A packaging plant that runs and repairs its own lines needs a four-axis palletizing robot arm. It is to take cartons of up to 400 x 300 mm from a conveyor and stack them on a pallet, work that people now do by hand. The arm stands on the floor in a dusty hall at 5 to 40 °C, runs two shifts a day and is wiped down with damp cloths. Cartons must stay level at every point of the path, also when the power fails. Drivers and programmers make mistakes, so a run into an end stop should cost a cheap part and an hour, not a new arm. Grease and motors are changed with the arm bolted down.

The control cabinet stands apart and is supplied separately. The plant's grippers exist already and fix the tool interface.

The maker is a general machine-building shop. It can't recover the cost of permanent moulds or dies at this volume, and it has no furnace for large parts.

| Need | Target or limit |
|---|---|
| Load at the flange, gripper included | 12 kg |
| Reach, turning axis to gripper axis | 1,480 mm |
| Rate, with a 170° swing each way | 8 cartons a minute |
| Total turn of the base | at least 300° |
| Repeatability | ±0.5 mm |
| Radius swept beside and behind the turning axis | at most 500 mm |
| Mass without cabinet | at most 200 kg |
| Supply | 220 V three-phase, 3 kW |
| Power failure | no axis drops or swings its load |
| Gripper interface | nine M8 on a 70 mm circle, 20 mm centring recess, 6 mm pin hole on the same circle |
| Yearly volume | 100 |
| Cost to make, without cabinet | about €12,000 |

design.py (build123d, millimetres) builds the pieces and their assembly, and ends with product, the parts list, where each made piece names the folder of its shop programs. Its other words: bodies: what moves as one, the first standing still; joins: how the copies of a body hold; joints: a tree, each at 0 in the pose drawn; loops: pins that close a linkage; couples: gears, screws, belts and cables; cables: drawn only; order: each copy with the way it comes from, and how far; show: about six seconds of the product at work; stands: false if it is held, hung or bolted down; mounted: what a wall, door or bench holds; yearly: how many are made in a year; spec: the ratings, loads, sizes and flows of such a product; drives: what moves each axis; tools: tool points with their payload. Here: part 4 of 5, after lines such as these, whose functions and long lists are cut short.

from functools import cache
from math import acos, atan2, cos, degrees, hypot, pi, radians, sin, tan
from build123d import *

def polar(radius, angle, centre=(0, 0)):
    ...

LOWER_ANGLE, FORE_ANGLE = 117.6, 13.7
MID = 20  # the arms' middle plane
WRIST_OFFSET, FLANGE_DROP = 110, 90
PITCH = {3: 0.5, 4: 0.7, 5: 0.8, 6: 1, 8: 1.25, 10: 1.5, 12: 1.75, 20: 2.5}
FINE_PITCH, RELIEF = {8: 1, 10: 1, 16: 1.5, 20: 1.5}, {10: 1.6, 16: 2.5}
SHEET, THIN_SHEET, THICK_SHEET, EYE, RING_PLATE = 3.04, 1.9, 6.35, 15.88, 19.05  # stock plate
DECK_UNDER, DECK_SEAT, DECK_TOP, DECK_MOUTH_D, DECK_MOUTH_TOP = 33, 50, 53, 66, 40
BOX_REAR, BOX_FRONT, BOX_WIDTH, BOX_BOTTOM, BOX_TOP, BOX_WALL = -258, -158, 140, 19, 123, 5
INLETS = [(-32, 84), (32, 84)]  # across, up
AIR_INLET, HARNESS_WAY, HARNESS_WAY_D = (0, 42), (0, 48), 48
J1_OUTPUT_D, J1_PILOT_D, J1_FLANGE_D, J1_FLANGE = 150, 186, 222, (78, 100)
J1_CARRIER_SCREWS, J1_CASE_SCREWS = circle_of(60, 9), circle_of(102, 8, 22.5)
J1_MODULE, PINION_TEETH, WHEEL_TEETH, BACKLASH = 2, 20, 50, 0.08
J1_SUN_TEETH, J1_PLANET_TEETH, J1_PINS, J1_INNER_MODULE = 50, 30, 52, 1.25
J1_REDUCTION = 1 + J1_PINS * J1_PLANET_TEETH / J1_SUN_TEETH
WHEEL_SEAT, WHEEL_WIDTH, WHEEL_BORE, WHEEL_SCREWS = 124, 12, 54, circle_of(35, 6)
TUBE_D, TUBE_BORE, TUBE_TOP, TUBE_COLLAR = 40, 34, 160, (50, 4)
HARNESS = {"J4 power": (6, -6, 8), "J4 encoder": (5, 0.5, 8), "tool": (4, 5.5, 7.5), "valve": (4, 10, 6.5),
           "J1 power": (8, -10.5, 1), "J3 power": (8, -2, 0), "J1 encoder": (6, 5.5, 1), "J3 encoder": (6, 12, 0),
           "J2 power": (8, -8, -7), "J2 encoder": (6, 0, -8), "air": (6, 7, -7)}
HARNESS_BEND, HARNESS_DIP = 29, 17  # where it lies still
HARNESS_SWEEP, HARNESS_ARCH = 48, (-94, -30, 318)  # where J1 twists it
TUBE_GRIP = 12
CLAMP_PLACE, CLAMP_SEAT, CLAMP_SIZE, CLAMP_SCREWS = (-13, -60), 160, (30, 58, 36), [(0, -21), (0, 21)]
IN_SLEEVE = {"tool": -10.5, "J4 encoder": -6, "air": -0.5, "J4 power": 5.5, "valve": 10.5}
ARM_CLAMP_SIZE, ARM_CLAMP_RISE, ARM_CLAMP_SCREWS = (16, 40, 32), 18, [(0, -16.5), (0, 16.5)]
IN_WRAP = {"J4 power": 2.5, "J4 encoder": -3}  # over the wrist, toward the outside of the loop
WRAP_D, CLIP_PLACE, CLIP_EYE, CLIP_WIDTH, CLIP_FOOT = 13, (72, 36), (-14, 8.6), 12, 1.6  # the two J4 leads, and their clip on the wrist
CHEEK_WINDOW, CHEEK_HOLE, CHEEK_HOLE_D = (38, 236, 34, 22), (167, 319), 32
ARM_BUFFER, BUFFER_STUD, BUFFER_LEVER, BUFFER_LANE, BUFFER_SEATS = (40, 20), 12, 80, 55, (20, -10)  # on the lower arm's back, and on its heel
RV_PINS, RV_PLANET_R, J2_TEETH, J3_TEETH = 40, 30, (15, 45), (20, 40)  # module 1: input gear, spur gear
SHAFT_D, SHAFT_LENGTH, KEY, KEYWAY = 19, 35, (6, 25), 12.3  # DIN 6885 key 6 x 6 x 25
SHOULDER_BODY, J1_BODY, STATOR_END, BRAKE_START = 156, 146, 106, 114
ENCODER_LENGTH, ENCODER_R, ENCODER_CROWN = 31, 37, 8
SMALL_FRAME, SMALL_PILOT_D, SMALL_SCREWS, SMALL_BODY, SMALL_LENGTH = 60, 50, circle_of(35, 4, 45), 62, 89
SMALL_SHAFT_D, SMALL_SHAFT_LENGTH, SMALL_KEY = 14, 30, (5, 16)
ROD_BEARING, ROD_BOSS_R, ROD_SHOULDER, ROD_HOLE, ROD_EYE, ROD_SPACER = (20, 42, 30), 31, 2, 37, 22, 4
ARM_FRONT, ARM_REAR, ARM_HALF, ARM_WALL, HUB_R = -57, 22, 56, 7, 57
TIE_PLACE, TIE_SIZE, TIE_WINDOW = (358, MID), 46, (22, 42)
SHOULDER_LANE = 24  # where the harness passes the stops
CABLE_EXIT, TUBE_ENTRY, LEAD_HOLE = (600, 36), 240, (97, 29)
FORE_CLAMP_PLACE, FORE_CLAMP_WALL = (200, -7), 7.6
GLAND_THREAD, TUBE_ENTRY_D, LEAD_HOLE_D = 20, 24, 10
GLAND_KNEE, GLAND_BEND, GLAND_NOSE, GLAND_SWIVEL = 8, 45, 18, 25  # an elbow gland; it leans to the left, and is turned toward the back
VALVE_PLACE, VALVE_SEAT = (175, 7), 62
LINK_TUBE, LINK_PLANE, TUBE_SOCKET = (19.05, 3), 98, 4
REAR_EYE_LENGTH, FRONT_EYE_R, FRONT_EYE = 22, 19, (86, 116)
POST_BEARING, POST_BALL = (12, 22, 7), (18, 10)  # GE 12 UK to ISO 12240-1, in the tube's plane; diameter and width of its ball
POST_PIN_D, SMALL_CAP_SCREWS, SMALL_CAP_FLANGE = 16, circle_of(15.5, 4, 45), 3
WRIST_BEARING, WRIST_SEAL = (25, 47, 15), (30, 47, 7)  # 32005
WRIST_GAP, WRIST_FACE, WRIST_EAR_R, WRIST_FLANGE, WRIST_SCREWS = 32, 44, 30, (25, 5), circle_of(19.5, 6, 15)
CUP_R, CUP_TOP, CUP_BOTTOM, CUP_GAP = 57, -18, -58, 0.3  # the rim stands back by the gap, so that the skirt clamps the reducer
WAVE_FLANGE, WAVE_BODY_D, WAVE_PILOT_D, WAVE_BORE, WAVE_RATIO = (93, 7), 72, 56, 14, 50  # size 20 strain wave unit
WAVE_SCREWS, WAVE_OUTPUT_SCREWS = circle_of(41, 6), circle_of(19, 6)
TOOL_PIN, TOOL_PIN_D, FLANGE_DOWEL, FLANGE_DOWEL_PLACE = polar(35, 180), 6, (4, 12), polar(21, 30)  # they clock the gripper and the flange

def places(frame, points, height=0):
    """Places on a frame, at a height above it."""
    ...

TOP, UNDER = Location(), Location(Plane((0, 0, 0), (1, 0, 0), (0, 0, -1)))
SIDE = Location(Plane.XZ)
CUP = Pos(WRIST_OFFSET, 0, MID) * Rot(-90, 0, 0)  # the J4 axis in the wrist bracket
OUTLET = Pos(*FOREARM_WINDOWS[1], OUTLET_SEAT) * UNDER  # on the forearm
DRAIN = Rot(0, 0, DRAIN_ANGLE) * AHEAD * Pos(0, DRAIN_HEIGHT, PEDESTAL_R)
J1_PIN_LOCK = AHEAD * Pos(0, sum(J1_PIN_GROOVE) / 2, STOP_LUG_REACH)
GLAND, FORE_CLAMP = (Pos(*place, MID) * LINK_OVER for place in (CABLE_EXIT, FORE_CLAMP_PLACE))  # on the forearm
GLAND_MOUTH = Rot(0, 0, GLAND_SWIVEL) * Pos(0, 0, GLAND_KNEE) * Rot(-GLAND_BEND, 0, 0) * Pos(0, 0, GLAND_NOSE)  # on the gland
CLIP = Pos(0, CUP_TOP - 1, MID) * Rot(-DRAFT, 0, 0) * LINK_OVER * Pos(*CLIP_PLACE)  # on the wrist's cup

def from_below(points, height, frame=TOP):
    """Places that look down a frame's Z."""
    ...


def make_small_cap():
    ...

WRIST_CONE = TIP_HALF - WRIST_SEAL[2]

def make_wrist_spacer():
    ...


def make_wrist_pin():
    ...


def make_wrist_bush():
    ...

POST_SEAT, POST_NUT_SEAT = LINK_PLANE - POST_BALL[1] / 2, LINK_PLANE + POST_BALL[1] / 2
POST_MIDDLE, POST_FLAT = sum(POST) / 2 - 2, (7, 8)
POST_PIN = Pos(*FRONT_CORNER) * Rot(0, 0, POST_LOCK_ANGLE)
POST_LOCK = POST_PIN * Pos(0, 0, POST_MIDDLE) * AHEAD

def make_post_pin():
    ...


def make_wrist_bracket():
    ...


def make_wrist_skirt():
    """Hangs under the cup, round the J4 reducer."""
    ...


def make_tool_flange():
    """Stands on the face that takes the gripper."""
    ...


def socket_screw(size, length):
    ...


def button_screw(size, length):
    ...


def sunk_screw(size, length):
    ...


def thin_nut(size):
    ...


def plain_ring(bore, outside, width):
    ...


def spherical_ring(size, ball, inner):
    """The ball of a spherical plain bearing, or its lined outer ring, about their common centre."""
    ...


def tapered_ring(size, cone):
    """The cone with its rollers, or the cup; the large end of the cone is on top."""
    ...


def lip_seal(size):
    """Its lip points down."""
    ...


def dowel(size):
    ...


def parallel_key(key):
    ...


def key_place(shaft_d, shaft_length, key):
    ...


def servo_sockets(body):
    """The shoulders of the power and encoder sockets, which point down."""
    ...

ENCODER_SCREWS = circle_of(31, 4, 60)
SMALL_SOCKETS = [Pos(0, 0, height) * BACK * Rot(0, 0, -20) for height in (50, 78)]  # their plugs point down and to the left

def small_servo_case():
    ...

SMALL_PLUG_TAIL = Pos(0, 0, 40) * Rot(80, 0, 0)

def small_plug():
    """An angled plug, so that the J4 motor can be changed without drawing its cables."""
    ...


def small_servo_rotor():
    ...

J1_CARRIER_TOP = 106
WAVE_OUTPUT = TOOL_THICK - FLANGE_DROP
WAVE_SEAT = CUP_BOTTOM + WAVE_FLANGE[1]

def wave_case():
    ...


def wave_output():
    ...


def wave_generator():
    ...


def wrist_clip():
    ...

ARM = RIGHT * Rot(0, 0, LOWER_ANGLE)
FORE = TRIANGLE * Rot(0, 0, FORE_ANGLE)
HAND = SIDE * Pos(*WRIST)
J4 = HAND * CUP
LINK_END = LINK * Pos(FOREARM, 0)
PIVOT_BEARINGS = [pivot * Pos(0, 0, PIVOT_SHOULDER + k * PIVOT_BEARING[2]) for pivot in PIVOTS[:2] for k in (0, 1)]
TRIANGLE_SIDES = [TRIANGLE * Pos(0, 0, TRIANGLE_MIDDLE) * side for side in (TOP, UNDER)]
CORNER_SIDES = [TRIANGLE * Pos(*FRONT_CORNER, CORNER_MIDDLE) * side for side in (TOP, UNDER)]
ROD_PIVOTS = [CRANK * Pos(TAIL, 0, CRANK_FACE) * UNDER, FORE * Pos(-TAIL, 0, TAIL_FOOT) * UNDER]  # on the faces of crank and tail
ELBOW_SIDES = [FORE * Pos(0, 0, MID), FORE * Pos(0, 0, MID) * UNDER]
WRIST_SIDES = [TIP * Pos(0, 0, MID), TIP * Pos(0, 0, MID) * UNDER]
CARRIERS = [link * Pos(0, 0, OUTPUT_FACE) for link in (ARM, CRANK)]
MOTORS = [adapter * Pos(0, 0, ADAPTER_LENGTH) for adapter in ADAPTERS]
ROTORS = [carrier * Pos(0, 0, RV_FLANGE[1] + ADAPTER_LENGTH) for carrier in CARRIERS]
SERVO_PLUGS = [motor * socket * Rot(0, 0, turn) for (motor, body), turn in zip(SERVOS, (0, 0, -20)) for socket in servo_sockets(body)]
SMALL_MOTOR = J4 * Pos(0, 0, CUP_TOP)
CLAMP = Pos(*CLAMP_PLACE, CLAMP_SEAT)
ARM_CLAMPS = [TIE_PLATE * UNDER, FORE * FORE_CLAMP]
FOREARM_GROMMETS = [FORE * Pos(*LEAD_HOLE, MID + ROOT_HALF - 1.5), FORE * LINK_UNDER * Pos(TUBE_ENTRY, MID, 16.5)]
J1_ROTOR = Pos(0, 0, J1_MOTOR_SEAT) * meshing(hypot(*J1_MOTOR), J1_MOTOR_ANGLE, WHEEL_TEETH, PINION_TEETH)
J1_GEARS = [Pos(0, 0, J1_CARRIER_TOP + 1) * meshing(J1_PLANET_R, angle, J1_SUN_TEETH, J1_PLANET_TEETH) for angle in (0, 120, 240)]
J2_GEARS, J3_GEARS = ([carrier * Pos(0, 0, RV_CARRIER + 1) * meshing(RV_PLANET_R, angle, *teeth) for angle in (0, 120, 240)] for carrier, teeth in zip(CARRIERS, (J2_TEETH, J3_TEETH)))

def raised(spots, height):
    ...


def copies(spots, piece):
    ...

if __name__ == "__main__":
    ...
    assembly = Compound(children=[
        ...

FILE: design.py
        LINK_END * Pos(0, 0, LINK_PLANE) * spherical_ring(POST_BEARING, POST_BALL, True),  # Post bearing inner ring-1
        LINK_END * Pos(0, 0, LINK_PLANE) * spherical_ring(POST_BEARING, POST_BALL, False),  # Post bearing outer ring-1
        HAND * POST_PIN * make_post_pin(),  # Post pin-1
        HAND * POST_LOCK * Pos(0, 0, POST_FLAT[0] + 12) * socket_screw(6, 12),  # Post lock screw-1
        LINK_END * Pos(0, 0, POST_NUT_SEAT) * thin_nut(10),  # Post nut-1
        LINK_END * Pos(0, 0, FRONT_EYE[1]) * make_small_cap(),  # Small cap-1
        *copies(places(LINK_END, SMALL_CAP_SCREWS, FRONT_EYE[1] + SMALL_CAP_FLANGE), button_screw(3, 8)),  # Small cap screw

        HAND * make_wrist_bracket(),  # Wrist bracket-1
        *copies(raised(WRIST_SIDES, WRIST_CONE - WRIST_BEARING[2]), tapered_ring(WRIST_BEARING, True)),  # Wrist bearing cone
        *copies(raised(WRIST_SIDES, WRIST_CONE - WRIST_BEARING[2]), tapered_ring(WRIST_BEARING, False)),  # Wrist bearing cup
        *copies(raised(WRIST_SIDES, WRIST_CONE), lip_seal(WRIST_SEAL)),  # Wrist lip seal
        WRIST_SIDES[0] * make_wrist_spacer(),  # Wrist spacer-1
        HAND * make_wrist_pin(),  # Wrist pin-1
        *copies(places(HAND, WRIST_SCREWS, MID + WRIST_FACE + WRIST_FLANGE[1] - 0.1), sunk_screw(4, 16)),  # Wrist pin screw
        HAND * Pos(0, 0, MID - WRIST_FACE) * make_wrist_bush(),  # Wrist bush-1
        HAND * Pos(0, 0, MID - WRIST_FACE - WRIST_FLANGE[1]) * UNDER * button_screw(8, 25),  # Wrist preload screw-1
        J4 * wave_case(),  # J4 reducer case-1
        J4 * wave_output(),  # J4 flexspline-1
        J4 * wave_generator(),  # J4 wave generator-1
        J4 * Pos(0, 0, WAVE_SEAT + 2) * UNDER * plain_ring(5.5, 18, 2),  # Generator washer-1
        J4 * Pos(0, 0, WAVE_SEAT) * UNDER * socket_screw(5, 14),  # Generator screw, thread lock-1
        J4 * Pos(0, 0, CUP_BOTTOM) * make_wrist_skirt(),  # Wrist skirt-1
        *copies(from_below(WAVE_SCREWS, CUP_BOTTOM - 4, J4), socket_screw(5, 25)),  # Skirt screw
        SMALL_MOTOR * small_servo_case(),  # J4 servo case-1
        SMALL_MOTOR * Pos(0, 0, 11) * plain_ring(29, 46, 42),  # J4 servo stator-1
        SMALL_MOTOR * Pos(0, 0, 71) * plain_ring(8.1, 40, 11),  # J4 servo encoder-1
        SMALL_MOTOR * small_servo_rotor(),  # J4 servo rotor-1
        SMALL_MOTOR * key_place(SMALL_SHAFT_D, SMALL_SHAFT_LENGTH, SMALL_KEY) * parallel_key(SMALL_KEY),  # J4 key-1
        *copies(places(SMALL_MOTOR, SMALL_SCREWS, 6), socket_screw(4, 14)),  # J4 servo screw
        *copies([SMALL_MOTOR * socket for socket in SMALL_SOCKETS], small_plug()),  # J4 plug
        HAND * CLIP * wrist_clip(),  # Wrist clip-1
        HAND * CLIP * Pos(0, 0, CLIP_FOOT) * button_screw(4, 10),  # Wrist clip screw-1
        J4 * Pos(0, 0, -FLANGE_DROP) * make_tool_flange(),  # Tool flange-1
        J4 * Pos(*FLANGE_DOWEL_PLACE, WAVE_OUTPUT - FLANGE_DOWEL[1] / 2 - 1) * dowel(FLANGE_DOWEL),  # Flange dowel-1
        *copies(from_below(WAVE_OUTPUT_SCREWS, 7 - FLANGE_DROP, J4), socket_screw(6, 16)),  # Flange screw
    ])


# The product

ORANGE, BLACK, AMBER, STEEL, DARK_STEEL = "#f4480c paint", "black paint", "#e8581c plastic", "steel", "blackened steel"
UPWARD, DOWNWARD, RIGHTWARD, LEFTWARD, REARWARD = [0, 0, 1], [0, 0, -1], [0, -1, 0], [0, 1, 0], [-1, 0, 0]


def at(frame, x=0, y=0, z=0):
    return [round(v, 3) for v in (frame * Pos(x, y, z)).position]


def way(frame, x=0, y=0, z=1):
    return [round(v, 5) for v in ((frame * Pos(x, y, z)).position - frame.position).normalized()]


def some(piece, first, last=None):
    return [f"{piece}-{k}" for k in range(first, (last or first) + 1)]


def one(*pieces, number=1):
    return [f"{piece}-{number}" for piece in pieces]


def made(name, material, finish):
    return {name: {"folder": name.lower().replace(" ", "_"), "material": material, "finish": finish}}


def standard(name, size, finish=DARK_STEEL):
    return {name: {"bought": size, "finish": finish}}


def bought(name, what, grams, finish=STEEL, material="steel", threads=()):
    return {name: {"bought": what, "grams": grams, "finish": finish, "material": material, **({"threads": list(threads)} if threads else {})}}


def rubber(name, hole, grams):
    return bought(name, f"push-in cable grommet for a {hole} mm hole", grams, "black rubber", "rubber NBR")


def threads(spots, size, length, male=False, pitch=None):
    return [{"male": male, "d": size, "pitch": pitch or PITCH[size], "from": at(spot), "to": at(spot, z=-length)} for spot in spots]


def servo_threads(body):
    return threads(raised(servo_sockets(body), 10), 20, 10, True, 1) + threads(places(TOP, ENCODER_SCREWS, body + ENCODER_LENGTH), 3, 10)


def put_by(names, *moves):
    return {"put": names, "path": list(moves)}


def put(names, direction=None, travel=60):
    return {"put": names, **({"from": direction, "travel": travel} if direction else {})}


J1_REDUCER = "hollow cycloidal reducer, RV-50C class, 32.2:1, 490 N m, main bearings for 1764 N m"
SHOULDER_REDUCER = "cycloidal reducer, RV-42N class, 121:1 (J2) or 81:1 (J3), 412 N m, main bearings for 1660 N m"
J4_REDUCER = "strain wave reducer unit, size 20, 50:1, with crossed roller bearing"
SHOULDER_SERVO = "AC servo motor 220 V 1.5 kW, 4.8 N m, 3000 rpm (4500 at most), 90 mm frame, thermal protector, 17-bit multi-turn absolute encoder, 24 V spring brake 6 N m"
J1_SERVO = SHOULDER_SERVO + ", short form"
J4_SERVO = "AC servo motor 220 V 400 W, 1.27 N m, 3000 rpm (5000 at most), 60 mm frame, thermal protector, 17-bit multi-turn absolute encoder"
VALVE_UNIT = "5/2 solenoid valve 4V110, 24 V 3 W, with fittings, silencers and plug"
ROD_ROLLERS = "sealed double-row cylindrical roller bearing NNF 5004, 20 x 42 x 30, C0 52 kN"
POST_SPHERICAL = "maintenance-free spherical plain bearing GE 12 UK, 12 x 22 x 10, C0 28.5 kN"
IRON, ALUMINIUM, MILD, ALLOY, TURNED_ALUMINIUM = "ductile iron", "aluminium A356", "mild steel S235", "alloy steel 42CrMo4", "aluminium 6061-T6"
SHAFT_END = [Pos(0, 0, -SHAFT_LENGTH) * UNDER]

PIECES = {
    **made("Pedestal", IRON, BLACK), **made("Stop ring", MILD, ORANGE), **made("Cable box", ALUMINIUM, ORANGE), **made("Box lid", MILD, ORANGE),
    **made("Battery board", "FR4", "green"), **made("Cable tube", "steel C45", STEEL), **made("Turret", IRON, ORANGE), **made("Rear cover", MILD, ORANGE),
    **made("Stop dog", ALLOY, ORANGE), **made("J1 pinion", "case-hardening steel 16MnCr5", STEEL), **made("J1 wheel", ALLOY, STEEL), **made("Motor adapter", IRON, ORANGE),
    **made("Lower arm", IRON, ORANGE), **made("Front panel", MILD, BLACK), **made("Tie plate", MILD, BLACK), **made("Crank", IRON, ORANGE),
    **made("Shoulder stub", ALLOY, STEEL), **made("Drive rod", IRON, ORANGE), **made("Bent link", MILD, ORANGE), **made("Forearm", ALUMINIUM, ORANGE),
    **made("Elbow pin", ALLOY, ORANGE), **made("Elbow bush", ALLOY, STEEL), **made("Elbow cap", TURNED_ALUMINIUM, ORANGE), **made("Triangle", IRON, ORANGE),
    **made("Pivot pin", ALLOY, ORANGE), **made("Pivot spacer", "steel C45", STEEL), **made("Pivot cap", TURNED_ALUMINIUM, ORANGE), **made("Horn cap", TURNED_ALUMINIUM, ORANGE),
    **made("Link tube", MILD, ORANGE), **made("Rear eye", MILD, ORANGE), **made("Front eye", MILD, ORANGE), **made("Post pin", ALLOY, STEEL),
    **made("Small cap", TURNED_ALUMINIUM, ORANGE), **made("Wrist bracket", IRON, ORANGE), **made("Wrist pin", ALLOY, ORANGE), **made("Wrist bush", ALLOY, ORANGE),
    **made("Wrist skirt", TURNED_ALUMINIUM, ORANGE), **made("Tool flange", "steel C45", DARK_STEEL), **made("Elbow spacer", "steel C45", STEEL), **made("Wrist spacer", "steel C45", STEEL),
    **made("Stop pin", ALLOY, DARK_STEEL), **made("Fork pin", ALLOY, DARK_STEEL), **made("Rod pin", ALLOY, DARK_STEEL), **made("Rod spacer", "steel C45", STEEL),
    **made("Harness guard", MILD, BLACK), **made("Outlet plate", MILD, BLACK), **made("Adapter gasket", "rubber NBR", "black rubber"), **made("Lid gasket", "rubber NBR", "black rubber"),
    **made("J1 stop pin", ALLOY, DARK_STEEL), **made("Tail pin", ALLOY, DARK_STEEL), **made("Tail bush", "steel C45", DARK_STEEL),
    **made("Triangle shim", "steel C45", STEEL), **made("Corner shim", "steel C45", STEEL),

    **bought("J1 reducer case", J1_REDUCER, 6800, DARK_STEEL),
    **bought("J1 reducer carrier", J1_REDUCER, 6900, threads=threads(from_below(J1_CARRIER_SCREWS, DECK_SEAT), 10, 21)),
    **bought("J1 input sleeve", J1_REDUCER, 600, threads=threads(places(TOP, WHEEL_SCREWS, WHEEL_SEAT), 5, 7)),
    **bought("J1 spur gear", J1_REDUCER, 100),
    **bought("Shoulder reducer case", SHOULDER_REDUCER, 2600, DARK_STEEL), **bought("Shoulder reducer carrier", SHOULDER_REDUCER, 3250),
    **bought("J2 spur gear", SHOULDER_REDUCER, 125), **bought("J3 spur gear", SHOULDER_REDUCER, 105),
    **bought("J2 input gear", SHOULDER_REDUCER, 110), **bought("J3 input gear", SHOULDER_REDUCER, 120),
    **bought("J4 reducer case", J4_REDUCER, 560), **bought("J4 wave generator", J4_REDUCER, 130),
    **bought("J4 flexspline", J4_REDUCER, 290, threads=threads(from_below(WAVE_OUTPUT_SCREWS, WAVE_OUTPUT), 6, 12)),
    **bought("J1 servo case", J1_SERVO, 1500, BLACK, "aluminium", servo_threads(J1_BODY)), **bought("J1 servo stator", J1_SERVO, 2000, "copper"),
    **bought("J1 servo brake", J1_SERVO, 600, DARK_STEEL), **bought("J1 servo encoder", J1_SERVO, 80, "green plastic"), **bought("J1 servo rotor", J1_SERVO, 1100, threads=threads(SHAFT_END, 6, 18)),
    **bought("Shoulder servo case", SHOULDER_SERVO, 1600, BLACK, "aluminium", servo_threads(SHOULDER_BODY)), **bought("Shoulder servo stator", SHOULDER_SERVO, 2000, "copper"),
    **bought("Shoulder servo brake", SHOULDER_SERVO, 750, DARK_STEEL), **bought("Shoulder servo encoder", SHOULDER_SERVO, 80, "green plastic"),
    **bought("Shoulder servo rotor", SHOULDER_SERVO, 1150, threads=threads(SHAFT_END, 6, 18)),
    **bought("J4 servo case", J4_SERVO, 400, BLACK, "aluminium", threads(raised(SMALL_SOCKETS, 35), 10, 5, True, 0.75)), **bought("J4 servo stator", J4_SERVO, 420, "copper"),
    **bought("J4 servo encoder", J4_SERVO, 50, "green plastic"), **bought("J4 servo rotor", J4_SERVO, 280, threads=threads([Pos(0, 0, -SMALL_SHAFT_LENGTH) * UNDER], 5, 14)),
    **bought("Servo key", "parallel key DIN 6885 A 6 x 6 x 25", 6), **bought("J4 key", "parallel key DIN 6885 A 5 x 5 x 16", 3),
    **bought("Servo plug", "keyed angled servo plug, 630 V 20 A, IP67", 70, BLACK, "aluminium", threads([UNDER], 20, 10, pitch=1)),
    **bought("J4 plug", "keyed angled miniature servo plug, 250 V 9 A, IP67", 12, BLACK, "aluminium", threads([Pos(0, 0, 35)], 10, 4, pitch=0.75)),
    **bought("Dust cap", "socket dust cap on its cord", 4, "white plastic", "PP"),
    **bought("Power socket", "keyed round flange socket, 24 poles, 500 V 13 A, 30 A short-time", 70, "brass", "aluminium", threads([Pos(0, 0, 18)], 30, 15, True, 1.5)),
    **bought("Signal socket", "keyed round flange socket, 37 poles, 5 A", 70, "#6b6548 paint", "aluminium", threads([Pos(0, 0, 18)], 30, 15, True, 1.5)),
    **bought("Power plug", "keyed round cable plug, 24 poles, 500 V 13 A, 30 A short-time", 130, "brass", "aluminium", threads([Pos(0, 0, 7) * UNDER], 30, 11, pitch=1.5)),
    **bought("Signal plug", "keyed round cable plug, 37 poles, 5 A", 130, "#6b6548 paint", "aluminium", threads([Pos(0, 0, 7) * UNDER], 30, 11, pitch=1.5)),
    **bought("Solenoid valve", VALVE_UNIT, 130, "black plastic", "aluminium"), **bought("Valve plug", VALVE_UNIT, 15, "#b8a078 plastic", "PA6"),
    **bought("Air coupling", "push-in bulkhead coupling M12 for 6 mm tube", 14, "nickel", "brass", threads([TOP], 12, 9, True)),
    **bought("Tool socket", "keyed panel socket M8, 4 poles, 30 V 3 A, IP67", 8, "nickel", "brass", threads([TOP], 8, 9, True, FINE_PITCH[8])),
    **bought("Ring buffer", "polyurethane bush 17.5 x 24 x 28, 90 Shore A", 7, "black rubber", "TPU"),
    **bought("Crank buffer", "polyurethane bush 15.5 x 40 x 28, 90 Shore A", 35, AMBER, "TPU"), **bought("Fork buffer", "polyurethane bush 15.5 x 40 x 80, 90 Shore A", 101, AMBER, "TPU"),
    **bought("Arm buffer", "polyurethane buffer 40 x 20 with M8 stud, 90 Shore A", 50, AMBER, "TPU", threads([TOP], 8, BUFFER_STUD, True)),
    **bought("Lifting eye", "lifting eye bolt JIS B 1168 M8, 80 kg", 30, "stainless steel", threads=threads([TOP], 8, 15, True)),

    **bought("Pilot bearing inner ring", "ball bearing 6008-2RS C3, 40 x 68 x 15", 70), **bought("Pilot bearing outer ring", "ball bearing 6008-2RS C3, 40 x 68 x 15", 120),
    **bought("Pivot bearing inner ring", "ball bearing 6904-2RS, 20 x 37 x 9", 13), **bought("Pivot bearing outer ring", "ball bearing 6904-2RS, 20 x 37 x 9", 24),
    **bought("Rod bearing inner ring", ROD_ROLLERS, 115), **bought("Rod bearing outer ring", ROD_ROLLERS, 85),
    **bought("Sleeve bearing inner ring", "ball bearing 6809, 45 x 58 x 7", 20), **bought("Sleeve bearing outer ring", "ball bearing 6809, 45 x 58 x 7", 20),
    **bought("Triangle bearing cone", "tapered roller bearing 32905, 25 x 42 x 12", 41), **bought("Triangle bearing cup", "tapered roller bearing 32905, 25 x 42 x 12", 23),
    **bought("Corner bearing cone", "tapered roller bearing 32904, 20 x 37 x 12", 36), **bought("Corner bearing cup", "tapered roller bearing 32904, 20 x 37 x 12", 20),
    **bought("Post bearing inner ring", POST_SPHERICAL, 9), **bought("Post bearing outer ring", POST_SPHERICAL, 8),
    **bought("Elbow bearing cone", "tapered roller bearing 32006, 30 x 55 x 17", 110), **bought("Elbow bearing cup", "tapered roller bearing 32006, 30 x 55 x 17", 60),
    **bought("Wrist bearing cone", "tapered roller bearing 32005, 25 x 47 x 15", 70), **bought("Wrist bearing cup", "tapered roller bearing 32005, 25 x 47 x 15", 40),
    **bought("J1 lip seal", "lip seal 40 x 52 x 7", 10, "black rubber", "rubber NBR"), **bought("Input lip seal", "lip seal 28 x 40 x 7", 8, "black rubber", "rubber FKM"),
    **bought("Elbow lip seal", "lip seal 38 x 55 x 7", 12, "black rubber", "rubber NBR"), **bought("Wrist lip seal", "lip seal 30 x 47 x 7", 10, "black rubber", "rubber NBR"),
    **bought("Triangle lip seal", "lip seal 32 x 42 x 4", 4, "black rubber", "rubber NBR"), **standard("Corner O-ring", "ORING 38x2.5", "black rubber"),
    **standard("J1 O-ring", "ORING 183x1.5", "black rubber"), **standard("Shoulder O-ring", "ORING 130x1.5", "black rubber"), **standard("Tube O-ring", "ORING 39x1.5", "black rubber"),
    **bought("Harness seal", "split compression cable seal with strain relief, 11 lines, for a 48 mm bore", 70, "black rubber", "rubber NBR"),
    **bought("Harness clamp", "split cable clamp block with rubber insert, 11 lines, for two M6", 50, "black plastic", "PP"),
    **bought("Tube liner", "push-in edge bushing for a 34 mm bore", 2, "black plastic", "PA6"),
    **bought("Tube clamp", "split clamping insert with strain relief, 11 lines, for a 34 mm bore", 9, "black rubber", "rubber NBR"),
    **bought("Arm clamp", "split clamp block with rubber insert for a flat sleeve 26 x 7, two M4 inserts in its cap", 21, "black plastic", "PA6",
             threads(places(TOP, ARM_CLAMP_SCREWS, ARM_CLAMP_SIZE[2]), 4, ARM_CLAMP_SIZE[2] - ARM_CLAMP_RISE)),
    **bought("Wrist cable gland", "45 degree elbow cable gland M20 x 1.5 with lock nut, two-hole insert and strain relief", 14, "black plastic", "PA6", threads([TOP], GLAND_THREAD, 8, True, FINE_PITCH[GLAND_THREAD])),
    **bought("Wrist clip", "rubber-lined cable clip DIN 3016, 13 x 12", 6, "black rubber"),
    **rubber("Cheek grommet", CHEEK_HOLE_D, 3), **rubber("Valve lead grommet", LEAD_HOLE_D, 0.6), **rubber("Air tube grommet", TUBE_ENTRY_D, 1.8),
    **bought("Earth lug", "ring terminal DIN 46234 5-2.5", 1, "nickel", "copper"), **bought("Earth washer", "serrated lock washer DIN 6798 A 5.3", 0.3), **standard("Earth screw", "ISO4762 M5x10", STEEL),
    **bought("Pinion washer", "washer ISO 7094 6.6 x 22 x 2", 5),

    **standard("Levelling screw", "ISO4762 M12x20"), **standard("Ring screw", "ISO10642 M8x30"), **standard("Guard screw", "ISO7380 M4x12"), **standard("Box screw", "ISO4762 M8x16"),
    **standard("Lid screw", "ISO4762 M4x12"), **standard("Board screw", "ISO4762 M3x8"), **standard("Socket screw", "ISO7380 M4x8"), **standard("J1 carrier screw", "ISO4762 M10x35"),
    **standard("J1 case screw", "ISO4762 M10x40"), **standard("Wheel screw", "ISO4762 M5x12"), **standard("Pinion screw", "ISO7380 M6x16"), **standard("Cover screw", "ISO7380 M4x8", ORANGE),
    **standard("Dog screw, thread lock", "ISO7380 M6x16", ORANGE), **standard("Grease plug", "ISO4026 M6x8", ORANGE), **standard("Input gear screw", "ISO4762 M6x30"), **standard("Reducer screw", "ISO4762 M6x25"),
    **standard("Output screw", "ISO4762 M8x70"), **standard("Inner adapter screw", "ISO7380 M6x45", ORANGE), **standard("Outer adapter screw", "ISO7380 M5x20", ORANGE),
    **standard("Servo screw", "ISO4762 M6x20"), **standard("Encoder cover screw", "ISO4762 M3x8", "stainless steel"), **standard("Panel screw", "ISO7380 M3x8"), **standard("Tie screw", "ISO4762 M4x10"),
    **standard("Elbow pin screw", "ISO4762 M5x20", ORANGE), **standard("Elbow washer", "ISO7089 M16", STEEL), **standard("Elbow nut", "ISO4035 M16x1.5"), **standard("Elbow cap screw", "ISO7380 M4x12", ORANGE),
    **standard("Valve screw", "ISO4762 M3x25"), **standard("Pivot nut", "ISO4035 M16x1.5"), **standard("Horn plug", "ISO7380 M4x5"),
    **standard("Cap screw", "ISO7380 M4x12", ORANGE), **standard("Post lock screw", "ISO4762 M6x12"), **standard("Post nut", "ISO4035 M10x1"),
    **standard("Small cap screw", "ISO7380 M3x8", ORANGE), **standard("Wrist pin screw", "ISO10642 M4x16", ORANGE), **standard("Wrist preload screw", "ISO7380 M8x25"),
    **bought("Generator washer", "washer ISO 7094 5.5 x 18 x 2", 3), **standard("Generator screw, thread lock", "ISO4762 M5x14"), **standard("Skirt screw", "ISO4762 M5x25"), **standard("J4 servo screw", "ISO4762 M4x14"), **standard("Flange screw", "ISO4762 M6x16"),
    **standard("J1 grease plug", "ISO10642 M6x12"), **standard("Clamp screw", "ISO4762 M6x45"), **standard("Outlet screw", "ISO7380 M4x12"), **standard("Rod nut", "ISO4035 M16x1.5"),
    **standard("Dog dowel", "ISO2338 16x24", STEEL), **standard("Flange dowel", "ISO2338 4x12", STEEL), **standard("Stop pin screw", "ISO4026 M4x8"), **standard("Drain plug", "ISO4026 M12x12"),
    **standard("Arm clamp screw", "ISO7380 M4x30"), **standard("Forearm clamp screw", "ISO10642 M4x35", ORANGE), **standard("Wrist clip screw", "ISO7380 M4x10"),
}


def pivot_cap(n):
    return ["Horn cap-1" if n == 1 else f"Pivot cap-{n - 1}"]


def pivot_housing(n):
    """What a rod-end pivot adds to the link that houses its bearings."""
    return some("Pivot bearing outer ring", 2 * n - 1, 2 * n) + pivot_cap(n) + some("Cap screw", 6 * n - 5, 6 * n)


def pivot_shaft(n):
    """What it adds to the link that holds its pin."""
    return some("Pivot bearing inner ring", 2 * n - 1, 2 * n) + one("Pivot pin", "Pivot spacer", "Pivot nut", number=n)


def rod_shaft(n, *pieces):
    return one(*pieces) + one("Rod bearing inner ring", "Rod nut", number=n)


FOREARM_LINERS = ("Valve lead grommet", "Air tube grommet")

BODIES = {
    "base": ["Pedestal-1"],
    "turret": one("Turret", "J1 reducer case", "J1 O-ring", "J1 lip seal", "J1 servo case", "J1 servo stator", "J1 servo brake", "J1 servo encoder", "Rear cover", "Stop dog", "Horn plug")
    + one("Dog dowel", "Sleeve bearing outer ring", "Harness clamp") + [name for piece in ("Clamp screw", "J1 grease plug", "Adapter gasket", "Crank buffer") for name in some(piece, 1, 2)]
    + some("J1 case screw", 1, 8) + some("Cover screw", 1, 4) + some("Dog screw, thread lock", 1, 4) + some("Lifting eye", 1, 4) + some("Grease plug", 1, 4) + some("Stop pin", 1, 2)
    + [name for piece in ("Shoulder reducer case", "Shoulder O-ring", "Motor adapter", "Input lip seal", "Shoulder servo case", "Shoulder servo stator", "Shoulder servo brake", "Shoulder servo encoder") for name in some(piece, 1, 2)]
    + some("Reducer screw", 1, 16) + some("Inner adapter screw", 1, 16) + some("Outer adapter screw", 1, 16) + some("Servo screw", 1, 12) + some("Encoder cover screw", 1, 12)
    + some("Servo plug", 1, 6) + some("Dust cap", 1, 4) + some("Cheek grommet", 1, 2) + pivot_housing(1),
    "lower arm": one("Lower arm", "Shoulder reducer carrier", "Front panel", "Tie plate", "Pilot bearing outer ring", "Elbow pin", "Elbow bush", "Elbow spacer", "Fork pin", "Fork buffer") + some("Output screw", 1, 9) + some("Panel screw", 1, 4)
    + some("Tie screw", 1, 4) + some("Arm buffer", 1, 2) + some("Elbow bearing cone", 1, 2) + some("Elbow pin screw", 1, 6) + some("Elbow washer", 1, 2) + some("Elbow nut", 1, 2)
    + ["Elbow cap-2"] + some("Elbow cap screw", 5, 8) + some("Triangle bearing cone", 1, 2) + one("Triangle shim", "Arm clamp") + some("Arm clamp screw", 1, 2),
    "crank": one("Crank", "Shoulder stub", "Pilot bearing inner ring") + ["Shoulder reducer carrier-2"] + some("Output screw", 10, 18) + rod_shaft(1, "Rod pin", "Rod spacer"),
    "forearm": one("Forearm", "Solenoid valve", "Valve plug", *FOREARM_LINERS) + some("Valve screw", 1, 2) + some("Air coupling", 2, 3) + some("Elbow bearing cup", 1, 2) + some("Elbow lip seal", 1, 2)
    + some("Wrist bearing cup", 1, 2) + some("Wrist lip seal", 1, 2) + one("Outlet plate", "Tool socket") + some("Outlet screw", 1, 2) + rod_shaft(2, "Tail pin", "Tail bush")
    + pivot_cap(4) + some("Cap screw", 19, 24) + ["Arm clamp-2", "Wrist cable gland-1"] + some("Forearm clamp screw", 1, 2),
    "drive rod": ["Drive rod-1", "Elbow cap-3"] + some("Rod bearing outer ring", 1, 2) + some("Elbow cap screw", 9, 12),
    "bent link": ["Bent link-1"] + pivot_shaft(1) + pivot_shaft(2),
    "triangle": one("Triangle", "Elbow cap", "Triangle lip seal", "Corner O-ring") + some("Elbow cap screw", 1, 4) + some("Triangle bearing cup", 1, 2) + pivot_housing(2)
    + some("Corner bearing cup", 1, 2) + pivot_cap(3) + some("Cap screw", 13, 18),
    "upper link": one("Link tube", "Rear eye", "Front eye", "Small cap") + some("Small cap screw", 1, 4) + one("Post bearing outer ring", "Corner shim")
    + some("Corner bearing cone", 1, 2) + one("Pivot pin", "Pivot nut", number=3),
    "wrist": one("Wrist bracket", "Wrist pin", "Wrist bush", "Wrist spacer", "Wrist preload screw", "Post pin", "Post lock screw", "Post nut", "J4 reducer case", "Wrist skirt", "J4 servo case", "J4 servo stator", "J4 servo encoder")
    + some("Wrist pin screw", 1, 6) + some("Wrist bearing cone", 1, 2) + one("Post bearing inner ring") + some("Skirt screw", 1, 6) + some("J4 servo screw", 1, 4) + some("J4 plug", 1, 2) + one("Wrist clip", "Wrist clip screw"),
    "flange": one("Tool flange", "Flange dowel", "J4 flexspline") + some("Flange screw", 1, 6),
    "J1 input": one("J1 input sleeve", "J1 wheel", "Sleeve bearing inner ring") + some("Wheel screw", 1, 6),
    "J1 rotor": one("J1 servo rotor", "J1 pinion", "Pinion washer", "Pinion screw") + ["Servo key-3"],
    "J2 rotor": one("Shoulder servo rotor", "Servo key", "Input gear screw", "J2 input gear"),
    "J3 rotor": one("Shoulder servo rotor", "Servo key", "Input gear screw", number=2) + ["J3 input gear-1"],
    "J4 rotor": one("J4 servo rotor", "J4 key", "J4 wave generator", "Generator washer", "Generator screw, thread lock"),
    **{f"{axis} gear {k}": [f"{axis} spur gear-{k}"] for axis in ("J1", "J2", "J3") for k in (1, 2, 3)},
}


def hinge(name, on, moves, place, axis, **more):
    return {"name": name, "type": "hinge", "on": on, "moves": moves, "at": at(place), "axis": axis, **more}


J2_RANGE = [round(LOWER_ANGLE - 90 - 32, 1), round(LOWER_ANGLE - 90 + 80, 1)]  # 32 back to 80 forward of upright
J3_RANGE = [round(-90 - FORE_ANGLE, 1), round(20 - FORE_ANGLE, 1)]  # 90 down to 20 up
J2_RATIO, J3_RATIO = (1 + RV_PINS * spur / pinion for pinion, spur in (J2_TEETH, J3_TEETH))

ROD_CENTRES = raised(ROD_PIVOTS, ROD_SPACER + ROD_BEARING[2] / 2)

# The controller also holds the angle between the arms within 35 to 147 degrees, ahead of the fork's stop, so J2 and J3 reach their ends
# only over a part of each other's range; "after" names one such place for each
JOINTS = [
    hinge("J1", "base", "turret", Pos(0, 0, J1_FLANGE[0]), UPWARD, range=[-160, 160]),
    hinge("J2", "turret", "lower arm", CARRIERS[0], LEFTWARD, range=J2_RANGE, after={"J3": -36.5}),
    hinge("J3", "turret", "crank", CARRIERS[1], RIGHTWARD, range=J3_RANGE, after={"J2": 65}),
    hinge("elbow", "lower arm", "forearm", ELBOW_SIDES[0], RIGHTWARD),
    hinge("crank pin", "crank", "drive rod", ROD_CENTRES[0], RIGHTWARD),
    hinge("horn pin", "turret", "bent link", PIVOT_BEARINGS[1], RIGHTWARD),
    hinge("triangle pivot", "lower arm", "triangle", TRIANGLE_SIDES[0], RIGHTWARD),
    hinge("link pin", "triangle", "upper link", CORNER_SIDES[0], RIGHTWARD),
    hinge("wrist pivot", "forearm", "wrist", WRIST_SIDES[0], RIGHTWARD),
    hinge("J4", "wrist", "flange", J4 * Pos(0, 0, WAVE_OUTPUT + 6), UPWARD, range=[-360, 360]),
    hinge("J1 input", "turret", "J1 input", Pos(0, 0, J1_CARRIER_TOP - 10), UPWARD),  # it runs in the fixed carrier; its angle is counted from the turret
    hinge("J1 rotor", "turret", "J1 rotor", J1_ROTOR, UPWARD),
    hinge("J2 rotor", "turret", "J2 rotor", MOTORS[0], LEFTWARD),
    hinge("J3 rotor", "turret", "J3 rotor", MOTORS[1], RIGHTWARD),
    hinge("J4 rotor", "wrist", "J4 rotor", SMALL_MOTOR, UPWARD),
    *[hinge(f"{axis} gear {k}", carrier, f"{axis} gear {k}", gear * Pos(0, 0, -15), direction)
      for axis, carrier, gears, direction in (("J1", "base", J1_GEARS, UPWARD), ("J2", "lower arm", J2_GEARS, LEFTWARD), ("J3", "crank", J3_GEARS, RIGHTWARD)) for k, gear in enumerate(gears, 1)],
]

LOOPS = [
    {"between": ["drive rod", "forearm"], "at": at(ROD_CENTRES[1]), "axis": RIGHTWARD},
    {"between": ["bent link", "triangle"], "at": at(PIVOT_BEARINGS[3]), "axis": RIGHTWARD},
    {"between": ["upper link", "wrist"], "type": "ball", "at": at(LINK_END, z=LINK_PLANE), "axis": RIGHTWARD},
]

COUPLES = [
    {"follows": "J1 input", "drive": "J1", "ratio": -J1_REDUCTION, "between": ["J1 input sleeve-1", "J1 reducer carrier-1"], "unit": True},
    {"follows": "J1 rotor", "drive": "J1 input", "ratio": -WHEEL_TEETH / PINION_TEETH, "between": ["J1 pinion-1", "J1 wheel-1"]},
    {"follows": "J2 rotor", "drive": "J2", "ratio": J2_RATIO, "between": ["J2 input gear-1", "Shoulder reducer carrier-1"], "unit": True},
    {"follows": "J3 rotor", "drive": "J3", "ratio": J3_RATIO, "between": ["J3 input gear-1", "Shoulder reducer carrier-2"], "unit": True},
    {"follows": "J4 rotor", "drive": "J4", "ratio": -WAVE_RATIO, "between": ["J4 wave generator-1", "J4 flexspline-1"], "unit": True},
    *[{"follows": f"{axis} gear {k}", "drive": shaft, "ratio": ratio, "between": [f"{axis} spur gear-{k}", sun], "unit": True} for k in (1, 2, 3) for axis, shaft, ratio, sun in (
        ("J1", "J1 input", -J1_PINS / J1_REDUCTION, "J1 input sleeve-1"), ("J2", "J2 rotor", -RV_PINS / J2_RATIO, "J2 input gear-1"), ("J3", "J3 rotor", -RV_PINS / J3_RATIO, "J3 input gear-1"))],
]

DRIVES = [
    {"joint": "J1", "by": one("J1 servo stator", "J1 servo rotor"), "rated": 320, "peak": 950, "speed": 223, "brake": True},
    {"joint": "J2", "by": one("Shoulder servo stator", "Shoulder servo rotor"), "rated": 400, "peak": 1000, "speed": 173, "brake": True},
    {"joint": "J3", "by": one("Shoulder servo stator", "Shoulder servo rotor", number=2), "rated": 325, "peak": 950, "speed": 300, "brake": True},
    {"joint": "J4", "by": one("J4 servo stator", "J4 servo rotor"), "rated": 33, "peak": 73, "speed": 481, "brake": False},
]

JOINS = [
    ["Shoulder stub-1", "Crank-1", "press"], ["Pilot bearing outer ring-1", "Lower arm-1", "press"], ["J1 lip seal-1", "Turret-1", "press"], ["Triangle lip seal-1", "Triangle-1", "press"],
    ["Link tube-1", "Rear eye-1", "weld"], ["Link tube-1", "Front eye-1", "weld"],  # TIG fillets
    *[[f"{seal}-{k}", host, "press"] for k in (1, 2) for seal, host in (("Input lip seal", f"Motor adapter-{k}"), ("Elbow lip seal", "Forearm-1"), ("Wrist lip seal", "Forearm-1"))],
    ["Harness seal-1", "Cable box-1", "press"], ["Harness seal-1", "Pedestal-1", "press"], *[[name, "Turret-1", "press"] for name in some("Cheek grommet", 1, 2)],
    *[[name, "Forearm-1", "press"] for name in one(*FOREARM_LINERS, "Tail bush")],
    *[[name, "Cable tube-1", "press"] for name in one("Tube liner", "Tube clamp")], *[[name, "Drive rod-1", "press"] for name in some("Rod bearing outer ring", 1, 2)],
    *[[name, "Turret-1", "press"] for name in one("Sleeve bearing outer ring", "Dog dowel") + some("Stop pin", 1, 2)],
    ["Cable tube-1", "Pedestal-1", "press"], ["Fork pin-1", "Lower arm-1", "press"], ["Flange dowel-1", "Tool flange-1", "press"],
    *[[bush, pin, "press"] for bush, pin in zip(one("Fork buffer", "Ring buffer") + some("Crank buffer", 1, 2), one("Fork pin", "J1 stop pin") + some("Stop pin", 1, 2))],
]


def bearing_steps(name, numbers, direction):
    return [put(one(f"{name} inner ring", f"{name} outer ring", number=k), direction, 45) for k in numbers]


def pivot_steps(n):
    """Closes a rod-end pivot once both links and the spacer are in place."""
    return [put(some("Pivot pin", n), LEFTWARD, 55), *bearing_steps("Pivot bearing", (2 * n - 1, 2 * n), RIGHTWARD), put(some("Pivot nut", n), RIGHTWARD, 20),
            put(pivot_cap(n), RIGHTWARD, 20), put(some("Cap screw", 6 * n - 5, 6 * n), RIGHTWARD, 20)]


def shoulder_steps(n, axis, out):
    """One shoulder drive, from the outside of its cheek."""
    servo = one("Shoulder servo case", "Shoulder servo stator", "Shoulder servo brake", "Shoulder servo encoder", "Shoulder servo rotor", number=n)
    inward = [-v for v in out]
    return [
        put(one("Shoulder reducer case", "Shoulder reducer carrier", number=n) + some(f"{axis} spur gear", 1, 3), out, 80),
        put(some("Output screw", 9 * n - 8, 9 * n), out, 90), put(some("Reducer screw", 8 * n - 7, 8 * n), out, 40),
        put(some("Shoulder O-ring", n), out, 15), put(some("Adapter gasket", n), out, 15),
        {"group": f"{axis} adapter", "steps": [put(some("Motor adapter", n)), put(some("Input lip seal", n), out, 20), put(some("Grease plug", 2 * n - 1, 2 * n), out, 15)]},
        put([f"@{axis} adapter"], out, 30), put(some("Inner adapter screw", 8 * n - 7, 8 * n), out, 50), put(some("Outer adapter screw", 8 * n - 7, 8 * n), out, 30),
        {"group": f"{axis} motor", "steps": [put(servo), put(some("Encoder cover screw", 4 * n - 3, 4 * n), out, 15), put(some("Servo key", n), way(ROTORS[n - 1], 1, 0, 0), 15),
                                            put([f"{axis} input gear-1"], inward, 40), put(some("Input gear screw", n), inward, 40)]},
        put([f"@{axis} motor"], out, 70), put(some("Servo screw", 4 * n - 3, 4 * n), out, 30), put(some("Servo plug", 2 * n - 1, 2 * n), DOWNWARD, 15),
    ]


def tapered_step(name, side):
    """One bearing of a pair, packed with grease, from its own side."""
    return put(one(f"{name} bearing cone", f"{name} bearing cup", number=1 if side == RIGHTWARD else 2), side, 45)


def tapered_steps(name):
    return [tapered_step(name, RIGHTWARD), put(one(f"{name} spacer"), LEFTWARD, 80), tapered_step(name, LEFTWARD),
            put(some(f"{name} lip seal", 1), RIGHTWARD, 15), put(some(f"{name} lip seal", 2), LEFTWARD, 15)]


ARM_AHEAD, ARM_BEHIND, FORE_AHEAD, FORE_ABOVE = way(ARM, 0, -1, 0), way(ARM, 0, 1, 0), way(FORE, 1, 0, 0), way(FORE, 0, 1, 0)

# Every nut, and every screw that clamps a gear, a reducer, a pin or the tool flange, goes in with medium thread lock. Liquid gasket seals the
# reducers' output faces and pilots, the J1 motor's flange and the grease and drain plugs. The harness is drawn in with its crimp contacts on,
# which then click into the plugs, before its clamps and the covers are closed
ORDER = [
    put(["Pedestal-1"]), put(some("Levelling screw", 1, 4), UPWARD, 25), put(["Drain plug-1"], way(DRAIN), 20),
    put(["Stop ring-1"], UPWARD, 30), put(some("Ring screw", 1, 6), UPWARD, 40),
    put(["J1 stop pin-1"], UPWARD, 85), put(["Stop pin screw-1"], way(J1_PIN_LOCK), 15), put(["Ring buffer-1"], UPWARD, 35),
    {"group": "cable tube", "steps": [put(["Cable tube-1"]), put(["Tube O-ring-1"], UPWARD, 110), put(["Tube liner-1"], UPWARD, 15), put(["Tube clamp-1"], DOWNWARD, 15)]},
    put(["@cable tube"], UPWARD, 80),
    {"group": "J1 reducer", "steps": [put(one("J1 reducer case", "J1 reducer carrier", "J1 input sleeve") + some("J1 spur gear", 1, 3)), put(["J1 O-ring-1"], UPWARD, 40),
                                      put(["J1 wheel-1"], UPWARD, 20), put(some("Wheel screw", 1, 6), UPWARD, 25)]},
    {"group": "turret", "steps": [put(["Turret-1"]), put(["J1 lip seal-1"], DOWNWARD, 60), *bearing_steps("Sleeve bearing", [1], DOWNWARD), put(["@J1 reducer"], DOWNWARD, 60),
                                  put(some("J1 case screw", 1, 8), DOWNWARD, 50), put(some("J1 grease plug", 1, 2), UPWARD, 15),
                                  put(["Dog dowel-1"], REARWARD, 20), put(["Cheek grommet-1"], LEFTWARD, 15), put(["Cheek grommet-2"], RIGHTWARD, 15)]},
    put(["@turret"], UPWARD, 130), put(some("J1 carrier screw", 1, 9), DOWNWARD, 45), put(["Harness clamp-1"], UPWARD, 130), put(some("Clamp screw", 1, 2), UPWARD, 50),
    {"group": "J1 motor", "steps": [put(one("J1 servo case", "J1 servo stator", "J1 servo brake", "J1 servo encoder", "J1 servo rotor")), put(some("Encoder cover screw", 9, 12), UPWARD, 15),
                                    put(["Servo key-3"], way(J1_ROTOR, 1, 0, 0), 15), put(["J1 pinion-1"], DOWNWARD, 40), put(["Pinion washer-1"], DOWNWARD, 10), put(["Pinion screw-1"], DOWNWARD, 25)]},
    put_by(["@J1 motor"], [0, 0, 20], [-8, -10, 0], [0, 0, 440]), put(some("Servo screw", 9, 12), UPWARD, 400),
    put_by(some("Servo plug", 5, 6), [15 * v for v in way(SERVO_PLUGS[4])], [0, 0, 80], [-320, 0, 0]),
    {"group": "drive rod", "steps": [put(["Drive rod-1"]), *bearing_steps("Rod bearing", (1, 2), RIGHTWARD)]},
    {"group": "crank", "steps": [put(["Crank-1"]), put(["Shoulder stub-1"], RIGHTWARD, 40), put(["Rod pin-1"], LEFTWARD, 85), put(["Rod spacer-1"], RIGHTWARD, 50), put(["@drive rod"], RIGHTWARD, 70),
                                 put(["Rod nut-1"], RIGHTWARD, 20), put(["Elbow cap-3"], RIGHTWARD, 20), put(some("Elbow cap screw", 9, 12), RIGHTWARD, 20)]},
    {"group": "lower arm", "steps": [put(["Lower arm-1"]), *bearing_steps("Pilot bearing", [1], LEFTWARD), put(["Fork buffer-1"], way(ARM, 1, 0, 0), 170), put(["Fork pin-1"], LEFTWARD, 130),
                                     put(some("Arm buffer", 1, 2), ARM_BEHIND, 20), put(["@crank"], LEFTWARD, 40)]},
    put(["@lower arm"], way(SIDE, *polar(1, 55), 0), 400),
    *shoulder_steps(1, "J2", RIGHTWARD), *shoulder_steps(2, "J3", LEFTWARD),
    put(some("Stop pin", 1, 2), LEFTWARD, 85), put(some("Crank buffer", 1, 2), RIGHTWARD, 30), put(some("Lifting eye", 1, 4), UPWARD, 20),
    {"group": "outlet plate", "steps": [put(["Outlet plate-1"]), put(["Tool socket-1"], LEFTWARD, 15), put(some("Air coupling", 2, 3), LEFTWARD, 15)]},
    {"group": "forearm", "steps": [put(["Forearm-1"]), *tapered_steps("Elbow"), *tapered_steps("Wrist"), *[put(one(name), way(spot), 12) for name, spot in zip(FOREARM_LINERS, FOREARM_GROMMETS)],
                                   put(["Tail bush-1"], LEFTWARD, 45), put(["Wrist cable gland-1"], FORE_ABOVE, 12),
                                   {**put_by(["Arm clamp-2"], [-120 * v for v in FORE_AHEAD], [-70 * v for v in FORE_ABOVE]), "turn": {"at": at(ARM_CLAMPS[1]), "axis": FORE_ABOVE, "angle": 90}},
                                   put(some("Forearm clamp screw", 1, 2), [-v for v in FORE_ABOVE], 40),
                                   put(["@outlet plate"], LEFTWARD, 20), put(some("Outlet screw", 1, 2), LEFTWARD, 20), put(one("Solenoid valve", "Valve plug"), RIGHTWARD, 20), put(some("Valve screw", 1, 2), RIGHTWARD, 30)]},
    put(["@forearm"], way(ARM, 1, 0, 0), 150), put(["Elbow pin-1"], RIGHTWARD, 160), put(some("Elbow pin screw", 1, 6), RIGHTWARD, 30),
    put(["Elbow bush-1"], LEFTWARD, 50), put(["Elbow washer-2"], LEFTWARD, 20), put(["Elbow nut-2"], LEFTWARD, 20), put(["Elbow cap-2"], LEFTWARD, 20), put(some("Elbow cap screw", 5, 8), LEFTWARD, 20),
    put(["Tail pin-1"], RIGHTWARD, 90), put(["Rod nut-2"], LEFTWARD, 20), put(pivot_cap(4), RIGHTWARD, 20), put(some("Cap screw", 19, 24), RIGHTWARD, 20),
    {"group": "J4 motor", "steps": [put(one("J4 servo case", "J4 servo stator", "J4 servo encoder", "J4 servo rotor")), put(["J4 key-1"], [1, 0, 0], 15),
                                    put(["J4 wave generator-1"], DOWNWARD, 35), put(["Generator washer-1"], DOWNWARD, 10), put(["Generator screw, thread lock-1"], DOWNWARD, 20)]},
    {"group": "wrist", "steps": [put(["Wrist bracket-1"]), put(one("J4 reducer case", "J4 flexspline"), DOWNWARD, 40), put(["Wrist skirt-1"], DOWNWARD, 30),
                                 put(some("Skirt screw", 1, 6), DOWNWARD, 50), put(["Tool flange-1"], DOWNWARD, 20), put(["Flange dowel-1"], DOWNWARD, 25), put(some("Flange screw", 1, 6), DOWNWARD, 30),
                                 put(["@J4 motor"], UPWARD, 170), put(some("J4 servo screw", 1, 4), UPWARD, 20)]},
    put(["@wrist"], [1, 0, 0], 100), put(["Wrist pin-1"], RIGHTWARD, 100), put(some("Wrist pin screw", 1, 6), RIGHTWARD, 25), put(["Wrist bush-1"], LEFTWARD, 30), put(["Wrist preload screw-1"], LEFTWARD, 30),
    put(some("J4 plug", 1, 2), REARWARD, 8), put(["Wrist clip-1"], way(HAND * CLIP), 20), put(["Wrist clip screw-1"], way(HAND * CLIP), 15),
    {"group": "upper link", "steps": [put(["Link tube-1"]), put(["Rear eye-1"], [-v for v in FORE_AHEAD], 15), put(["Front eye-1"], FORE_AHEAD, 15)]},
    {"group": "triangle", "steps": [put(["Triangle-1"]), tapered_step("Triangle", LEFTWARD), put(["Triangle lip seal-1"], LEFTWARD, 15), tapered_step("Corner", LEFTWARD),
                                    put(["Corner O-ring-1"], LEFTWARD, 15), put(["@upper link"], LEFTWARD, 40), put(["Pivot pin-3"], LEFTWARD, 55), put(["Corner shim-1"], RIGHTWARD, 30),
                                    tapered_step("Corner", RIGHTWARD), put(["Pivot nut-3"], RIGHTWARD, 20), put(pivot_cap(3), RIGHTWARD, 20), put(some("Cap screw", 13, 18), RIGHTWARD, 20)]},
    put(["@triangle"], RIGHTWARD, 70), put(["Triangle shim-1"], RIGHTWARD, 30), tapered_step("Triangle", RIGHTWARD), put(["Elbow washer-1"], RIGHTWARD, 20), put(["Elbow nut-1"], RIGHTWARD, 20),
    put(["Elbow cap-1"], RIGHTWARD, 20), put(some("Elbow cap screw", 1, 4), RIGHTWARD, 20),
    put(["Bent link-1"], ARM_BEHIND, 100), put(some("Pivot spacer", 1, 2), RIGHTWARD, 30), *pivot_steps(1), *pivot_steps(2), put(["Horn plug-1"], RIGHTWARD, 10),
    put(["Post pin-1"], LEFTWARD, 70), put(["Post lock screw-1"], way(HAND * POST_LOCK), 20), *bearing_steps("Post bearing", [1], RIGHTWARD), put(["Post nut-1"], RIGHTWARD, 15),
    put(["Small cap-1"], RIGHTWARD, 15), put(some("Small cap screw", 1, 4), RIGHTWARD, 15),
    {"group": "tie plate", "steps": [put(["Tie plate-1"]), put(["Arm clamp-1"], ARM_AHEAD, 15), put(some("Arm clamp screw", 1, 2), ARM_BEHIND, 35)]},
    put(["@tie plate"], ARM_BEHIND, 40), put(some("Tie screw", 1, 4), ARM_BEHIND, 15), put(["Front panel-1"], ARM_AHEAD, 15), put(some("Panel screw", 1, 4), ARM_AHEAD, 15),
    put(["Stop dog-1"], REARWARD, 20), put(some("Dog screw, thread lock", 1, 4), REARWARD, 20), put(["Rear cover-1"], REARWARD, 20), put(some("Cover screw", 1, 4), REARWARD, 15),
    put(["Harness guard-1"], DOWNWARD, 15), put(some("Guard screw", 1, 4), DOWNWARD, 20),
    {"group": "cable box", "steps": [put(["Cable box-1"]), put(["Battery board-1"], UPWARD, 110), put(some("Board screw", 1, 4), UPWARD, 15), put(["Air coupling-1"], REARWARD, 15),
                                     put(["Earth lug-1"], UPWARD, 100), put(["Earth washer-1"], UPWARD, 100), put(["Earth screw-1"], UPWARD, 15)]},
    put(["@cable box"], REARWARD, 60), put(some("Box screw", 1, 2), REARWARD, 25), put(["Harness seal-1"], REARWARD, 22),
    put(one("Power socket", "Signal socket"), REARWARD, 25), put(some("Socket screw", 1, 8), REARWARD, 15),
    put(["Lid gasket-1"], REARWARD, 110), put(["Box lid-1"], REARWARD, 110), put(some("Lid screw", 1, 4), UPWARD, 20), put(one("Power plug", "Signal plug"), REARWARD, 20), put(some("Dust cap", 1, 4), DOWNWARD, 20),
]


def run(body, frame, radius, *corners):
    """A cable's points along straights with rounded corners."""
    spots = [(frame * Pos(*corner)).position for corner in corners]
    legs = [(b - a).normalized() for a, b in zip(spots, spots[1:])]
    points = [(spots[0], legs[0])]
    for corner, before, after in zip(spots[1:], legs, legs[1:]):
        half = radians(before.get_angle(after)) / 2
        reach, middle = radius * tan(half), corner + (after - before).normalized() * radius * (1 / cos(half) - 1)
        points += [(corner - before * reach, before), *[(middle, (before + after).normalized())] * (half > pi / 9), (corner + after * reach, after)]
    points.append((spots[-1], legs[-1]))
    return [[body, [round(v, 2) for v in spot], [round(v, 3) for v in heading]] for spot, heading in points]


def cable(d, finish, *runs):
    return {"d": d, "finish": finish, "through": [point for points in runs for point in points]}


BEND, SHEATH, AIR_TUBE = 3.6, "black rubber", "#d81818 plastic"  # bend radius in diameters
SOCKET_BACK = BOX_REAR + 16


def abreast(side, up, *corners):
    """A line's corners, from those of its bundle's middle."""
    legs = [Vector(b[0] - a[0], 0, b[2] - a[2]).normalized() for a, b in zip(corners, corners[1:])]
    normals = [Vector(-leg.Z, 0, leg.X) for leg in (legs[0], *legs, legs[-1])]
    return [tuple(Vector(corner) + (0, side, 0) + (a + b) * (up / (1 + a.dot(b)))) for corner, a, b in zip(corners, normals, normals[1:])]


def past_clamp(line, x):
    _, side, up = HARNESS[line]
    return x, CLAMP_PLACE[1] + side, CLAMP_SEAT + CLAMP_SIZE[2] / 2 + up


def through_j1(line, *onward):
    """From its socket through the seal and under the deck; then free up the cable tube and over the arch, to the clamp on the turret's floor."""
    (_, side, up), (y, z), level = HARNESS[line], INLETS["power" not in line], HARNESS_WAY[1]
    back, *inlet = (BOX_REAR + 9, *AIR_INLET) if line == "air" else (SOCKET_BACK, y + side, z + up)
    clamp = at(CLAMP, z=CLAMP_SIZE[2] / 2)
    base = abreast(side, up, (-180, 0, level), (-128, 0, level), (-102, 0, HARNESS_DIP), (0, 0, HARNESS_DIP), (0, 0, DECK_SEAT - TUBE_COLLAR[1] + TUBE_GRIP))
    arch = abreast(side, up, (0, 0, TUBE_TOP), (0, 0, HARNESS_ARCH[2]), HARNESS_ARCH, (HARNESS_ARCH[0], *clamp[1:]), at(CLAMP, -CLAMP_SIZE[0] / 2, 0, CLAMP_SIZE[2] / 2))
    return (run("base", TOP, HARNESS_BEND, (back, *inlet), (SOCKET_BACK + 14, *inlet), *base) + run("turret", TOP, HARNESS_SWEEP - up, *arch)
            + run("turret", TOP, HARNESS_BEND, past_clamp(line, clamp[0]), *onward))


def j1_cable(line, plug, x):
    """Runs along the floor, and rises into its plug."""
    tail, heading, start = Vector(at(plug, 0, -29, 45)), Vector(way(plug, 0, -1, 0)), past_clamp(line, x)
    return cable(HARNESS[line][0], SHEATH, through_j1(line, start, tuple(tail + heading * ((start[2] - tail.Z) / heading.Z)), tuple(tail)))


def shoulder_cable(line, plug, x, inside, outside):
    """Leaves by the hole in the cheek; what lies outside is given for the left side."""
    side = 1 if plug.position.Y > 0 else -1
    return cable(HARNESS[line][0], SHEATH, through_j1(line, past_clamp(line, x), *inside, *[(x, side * y, z) for x, y, z in outside], at(plug, 0, -29, 45)))


LAYERS = {"J4 power": 10.5, "J4 encoder": 4.5, "tool": -0.5, "valve": -5, "air": -10.5}  # the arm's lines lie in one row, from back to front


def strand(aside, *corners):
    """A line's corners, from those of its sleeve's middle and from where it lies in the sleeve at the start."""
    spots, aside = [Vector(corner) for corner in corners], Vector(aside)
    legs, line = [(b - a).normalized() for a, b in zip(spots, spots[1:])], []
    for spot, before, after in zip(spots, [legs[0], *legs], [*legs, legs[-1]]):
        mitre = (before + after).normalized()
        line.append(tuple(spot + aside - before * (aside.dot(mitre) / before.dot(mitre))))
        aside -= mitre * (2 * aside.dot(mitre))
    return line


def over_elbow(side=0):
    """380 mm of flat sleeve lie free between the two clamps. It passes in front of the fork's buffer and the forearm's hub, and bows inside the forearm as the arms fold.

    It bends across its thickness only, so that all five lines keep one length; the tightest radius is 31.
    """
    (lower, upper), half = (ARM_REAR - 1 - ARM_CLAMP_RISE, FORE_CLAMP_PLACE[1] + ARM_CLAMP_RISE), ARM_CLAMP_SIZE[0] / 2 + 4
    in_arm = strand((0, 0, side), (TIE_PLACE[0] - half, lower, MID), (388, lower, MID), (456, -36, MID), (524, -38, MID), (556, -47, MID))
    in_forearm = strand((0, 0, side), (FORE_CLAMP_PLACE[0] + half, upper, MID), (172, upper, MID), (128, 48, MID), (100, 52, MID))
    return run("lower arm", ARM, 50, *in_arm) + run("forearm", FORE, 45, *in_forearm[::-1])


def in_forearm(line, x, y=None):
    """A line's place ahead of the forearm's clamp."""
    return x, FORE_CLAMP_PLACE[1] + ARM_CLAMP_RISE if y is None else y, MID + IN_SLEEVE[line]


def up_the_arm(line, *onward):
    """Crosses the shoulder on its axis, runs up the lower arm and over the elbow, and goes on in the forearm."""
    layer, side = LAYERS[line], IN_SLEEVE[line]
    _, *climb = abreast(0, layer, past_clamp(line, 44), (58, -SHOULDER_LANE, 338), (110, -SHOULDER_LANE, 378))
    x, y, z = past_clamp(line, 44 - layer)
    foot = [past_clamp(line, 10), (x, y + 14, z)] if line == "air" else [(x, y, z)]
    in_arm = [(15, layer - 4, SHOULDER_LANE), (45, layer - 12, SHOULDER_LANE), (TIE_PLACE[0] - 120, layer, MID + side)]
    return (through_j1(line, *foot, *climb) + run("lower arm", ARM, 27, *in_arm) + over_elbow(side)
            + run("forearm", FORE, BEND * HARNESS[line][0], in_forearm(line, FORE_CLAMP_PLACE[0] + ARM_CLAMP_SIZE[0] / 2 + 5), *onward))


def over_wrist(side=0):
    """305 mm between the gland and the clip. The loop leans out to the left, and swings forward past the motor as the forearm dips; the tightest radius is 51."""
    mouth = GLAND * GLAND_MOUTH
    rising = strand(Vector(way(mouth, -1, 0, 0)) * side, at(mouth), at(mouth, z=61), at(mouth, 51, 32, 63))
    falling = strand((side, 0, 0), *[at(CLIP, CLIP_EYE[0] + along, left, CLIP_EYE[1] + high) for along, left, high in ((0, -CLIP_WIDTH / 2, 0), (0, 34, 0), (-13, 53, 13))])
    return run("forearm", FORE, 60, *rising) + run("wrist", HAND, 60, *falling[::-1])


def j4_cable(line, socket, *way_up):
    """Leaves the forearm by its gland, and rises from the clip on the wrist into its plug."""
    side, tail, mouth = IN_WRAP[line], CUP * Pos(0, 0, CUP_TOP) * socket * SMALL_PLUG_TAIL, GLAND * GLAND_MOUTH
    from_gland = strand(Vector(way(mouth, -1, 0, 0)) * side, at(mouth, z=-6), at(GLAND, z=GLAND_KNEE), (CABLE_EXIT[0], 4, MID), (420, 28, MID))
    inside = [in_forearm(line, 226), in_forearm(line, 256, 36), *from_gland[::-1]]
    clipped = [at(CLIP, CLIP_EYE[0] + side, left, CLIP_EYE[1]) for left in (-CLIP_WIDTH / 2 - 0.5, -22)]
    return cable(HARNESS[line][0], SHEATH, up_the_arm(line, *inside), over_wrist(side), run("wrist", HAND, 3 * HARNESS[line][0], *clipped, *[at(tail, z=z) for z in (*way_up, 14)]))


def into_outlet(place, depth):
    """The last two corners of a line that ends behind the outlet plate."""
    return at(OUTLET, *place, -depth), at(OUTLET, *place, THICK_SHEET - 9)


def gripper_tube(port, x, entry, lane, rise, outlet):
    """Loops forward off the valve and under the forearm, and runs inside it to a coupling."""
    px, py, z = port[0] + VALVE_PLACE[0], port[1] + VALVE_PLACE[1], VALVE_SEAT + 9
    return cable(6, AIR_TUBE, run("forearm", FORE, BEND * 6, (px, py, z), (px, py + 22, z), (x, py + 22, z + 9 * (port[0] < 0)), (x, -44, z + 9 * (port[0] < 0)), (entry, -44, lane), (entry, rise, lane), *outlet))


POWER_LEAD = [(167, 140, 322), (182, 200, 317), (182, 222, 329)]
ENCODER_LEAD = [(167, 140, 315), (182, 200, 310), (204, 235, 316), (204, 272, 335), (182, 305, 349)]
WRAP = [(167, 110, 319), (167, 140, 319), (180, 192, 314.7)]
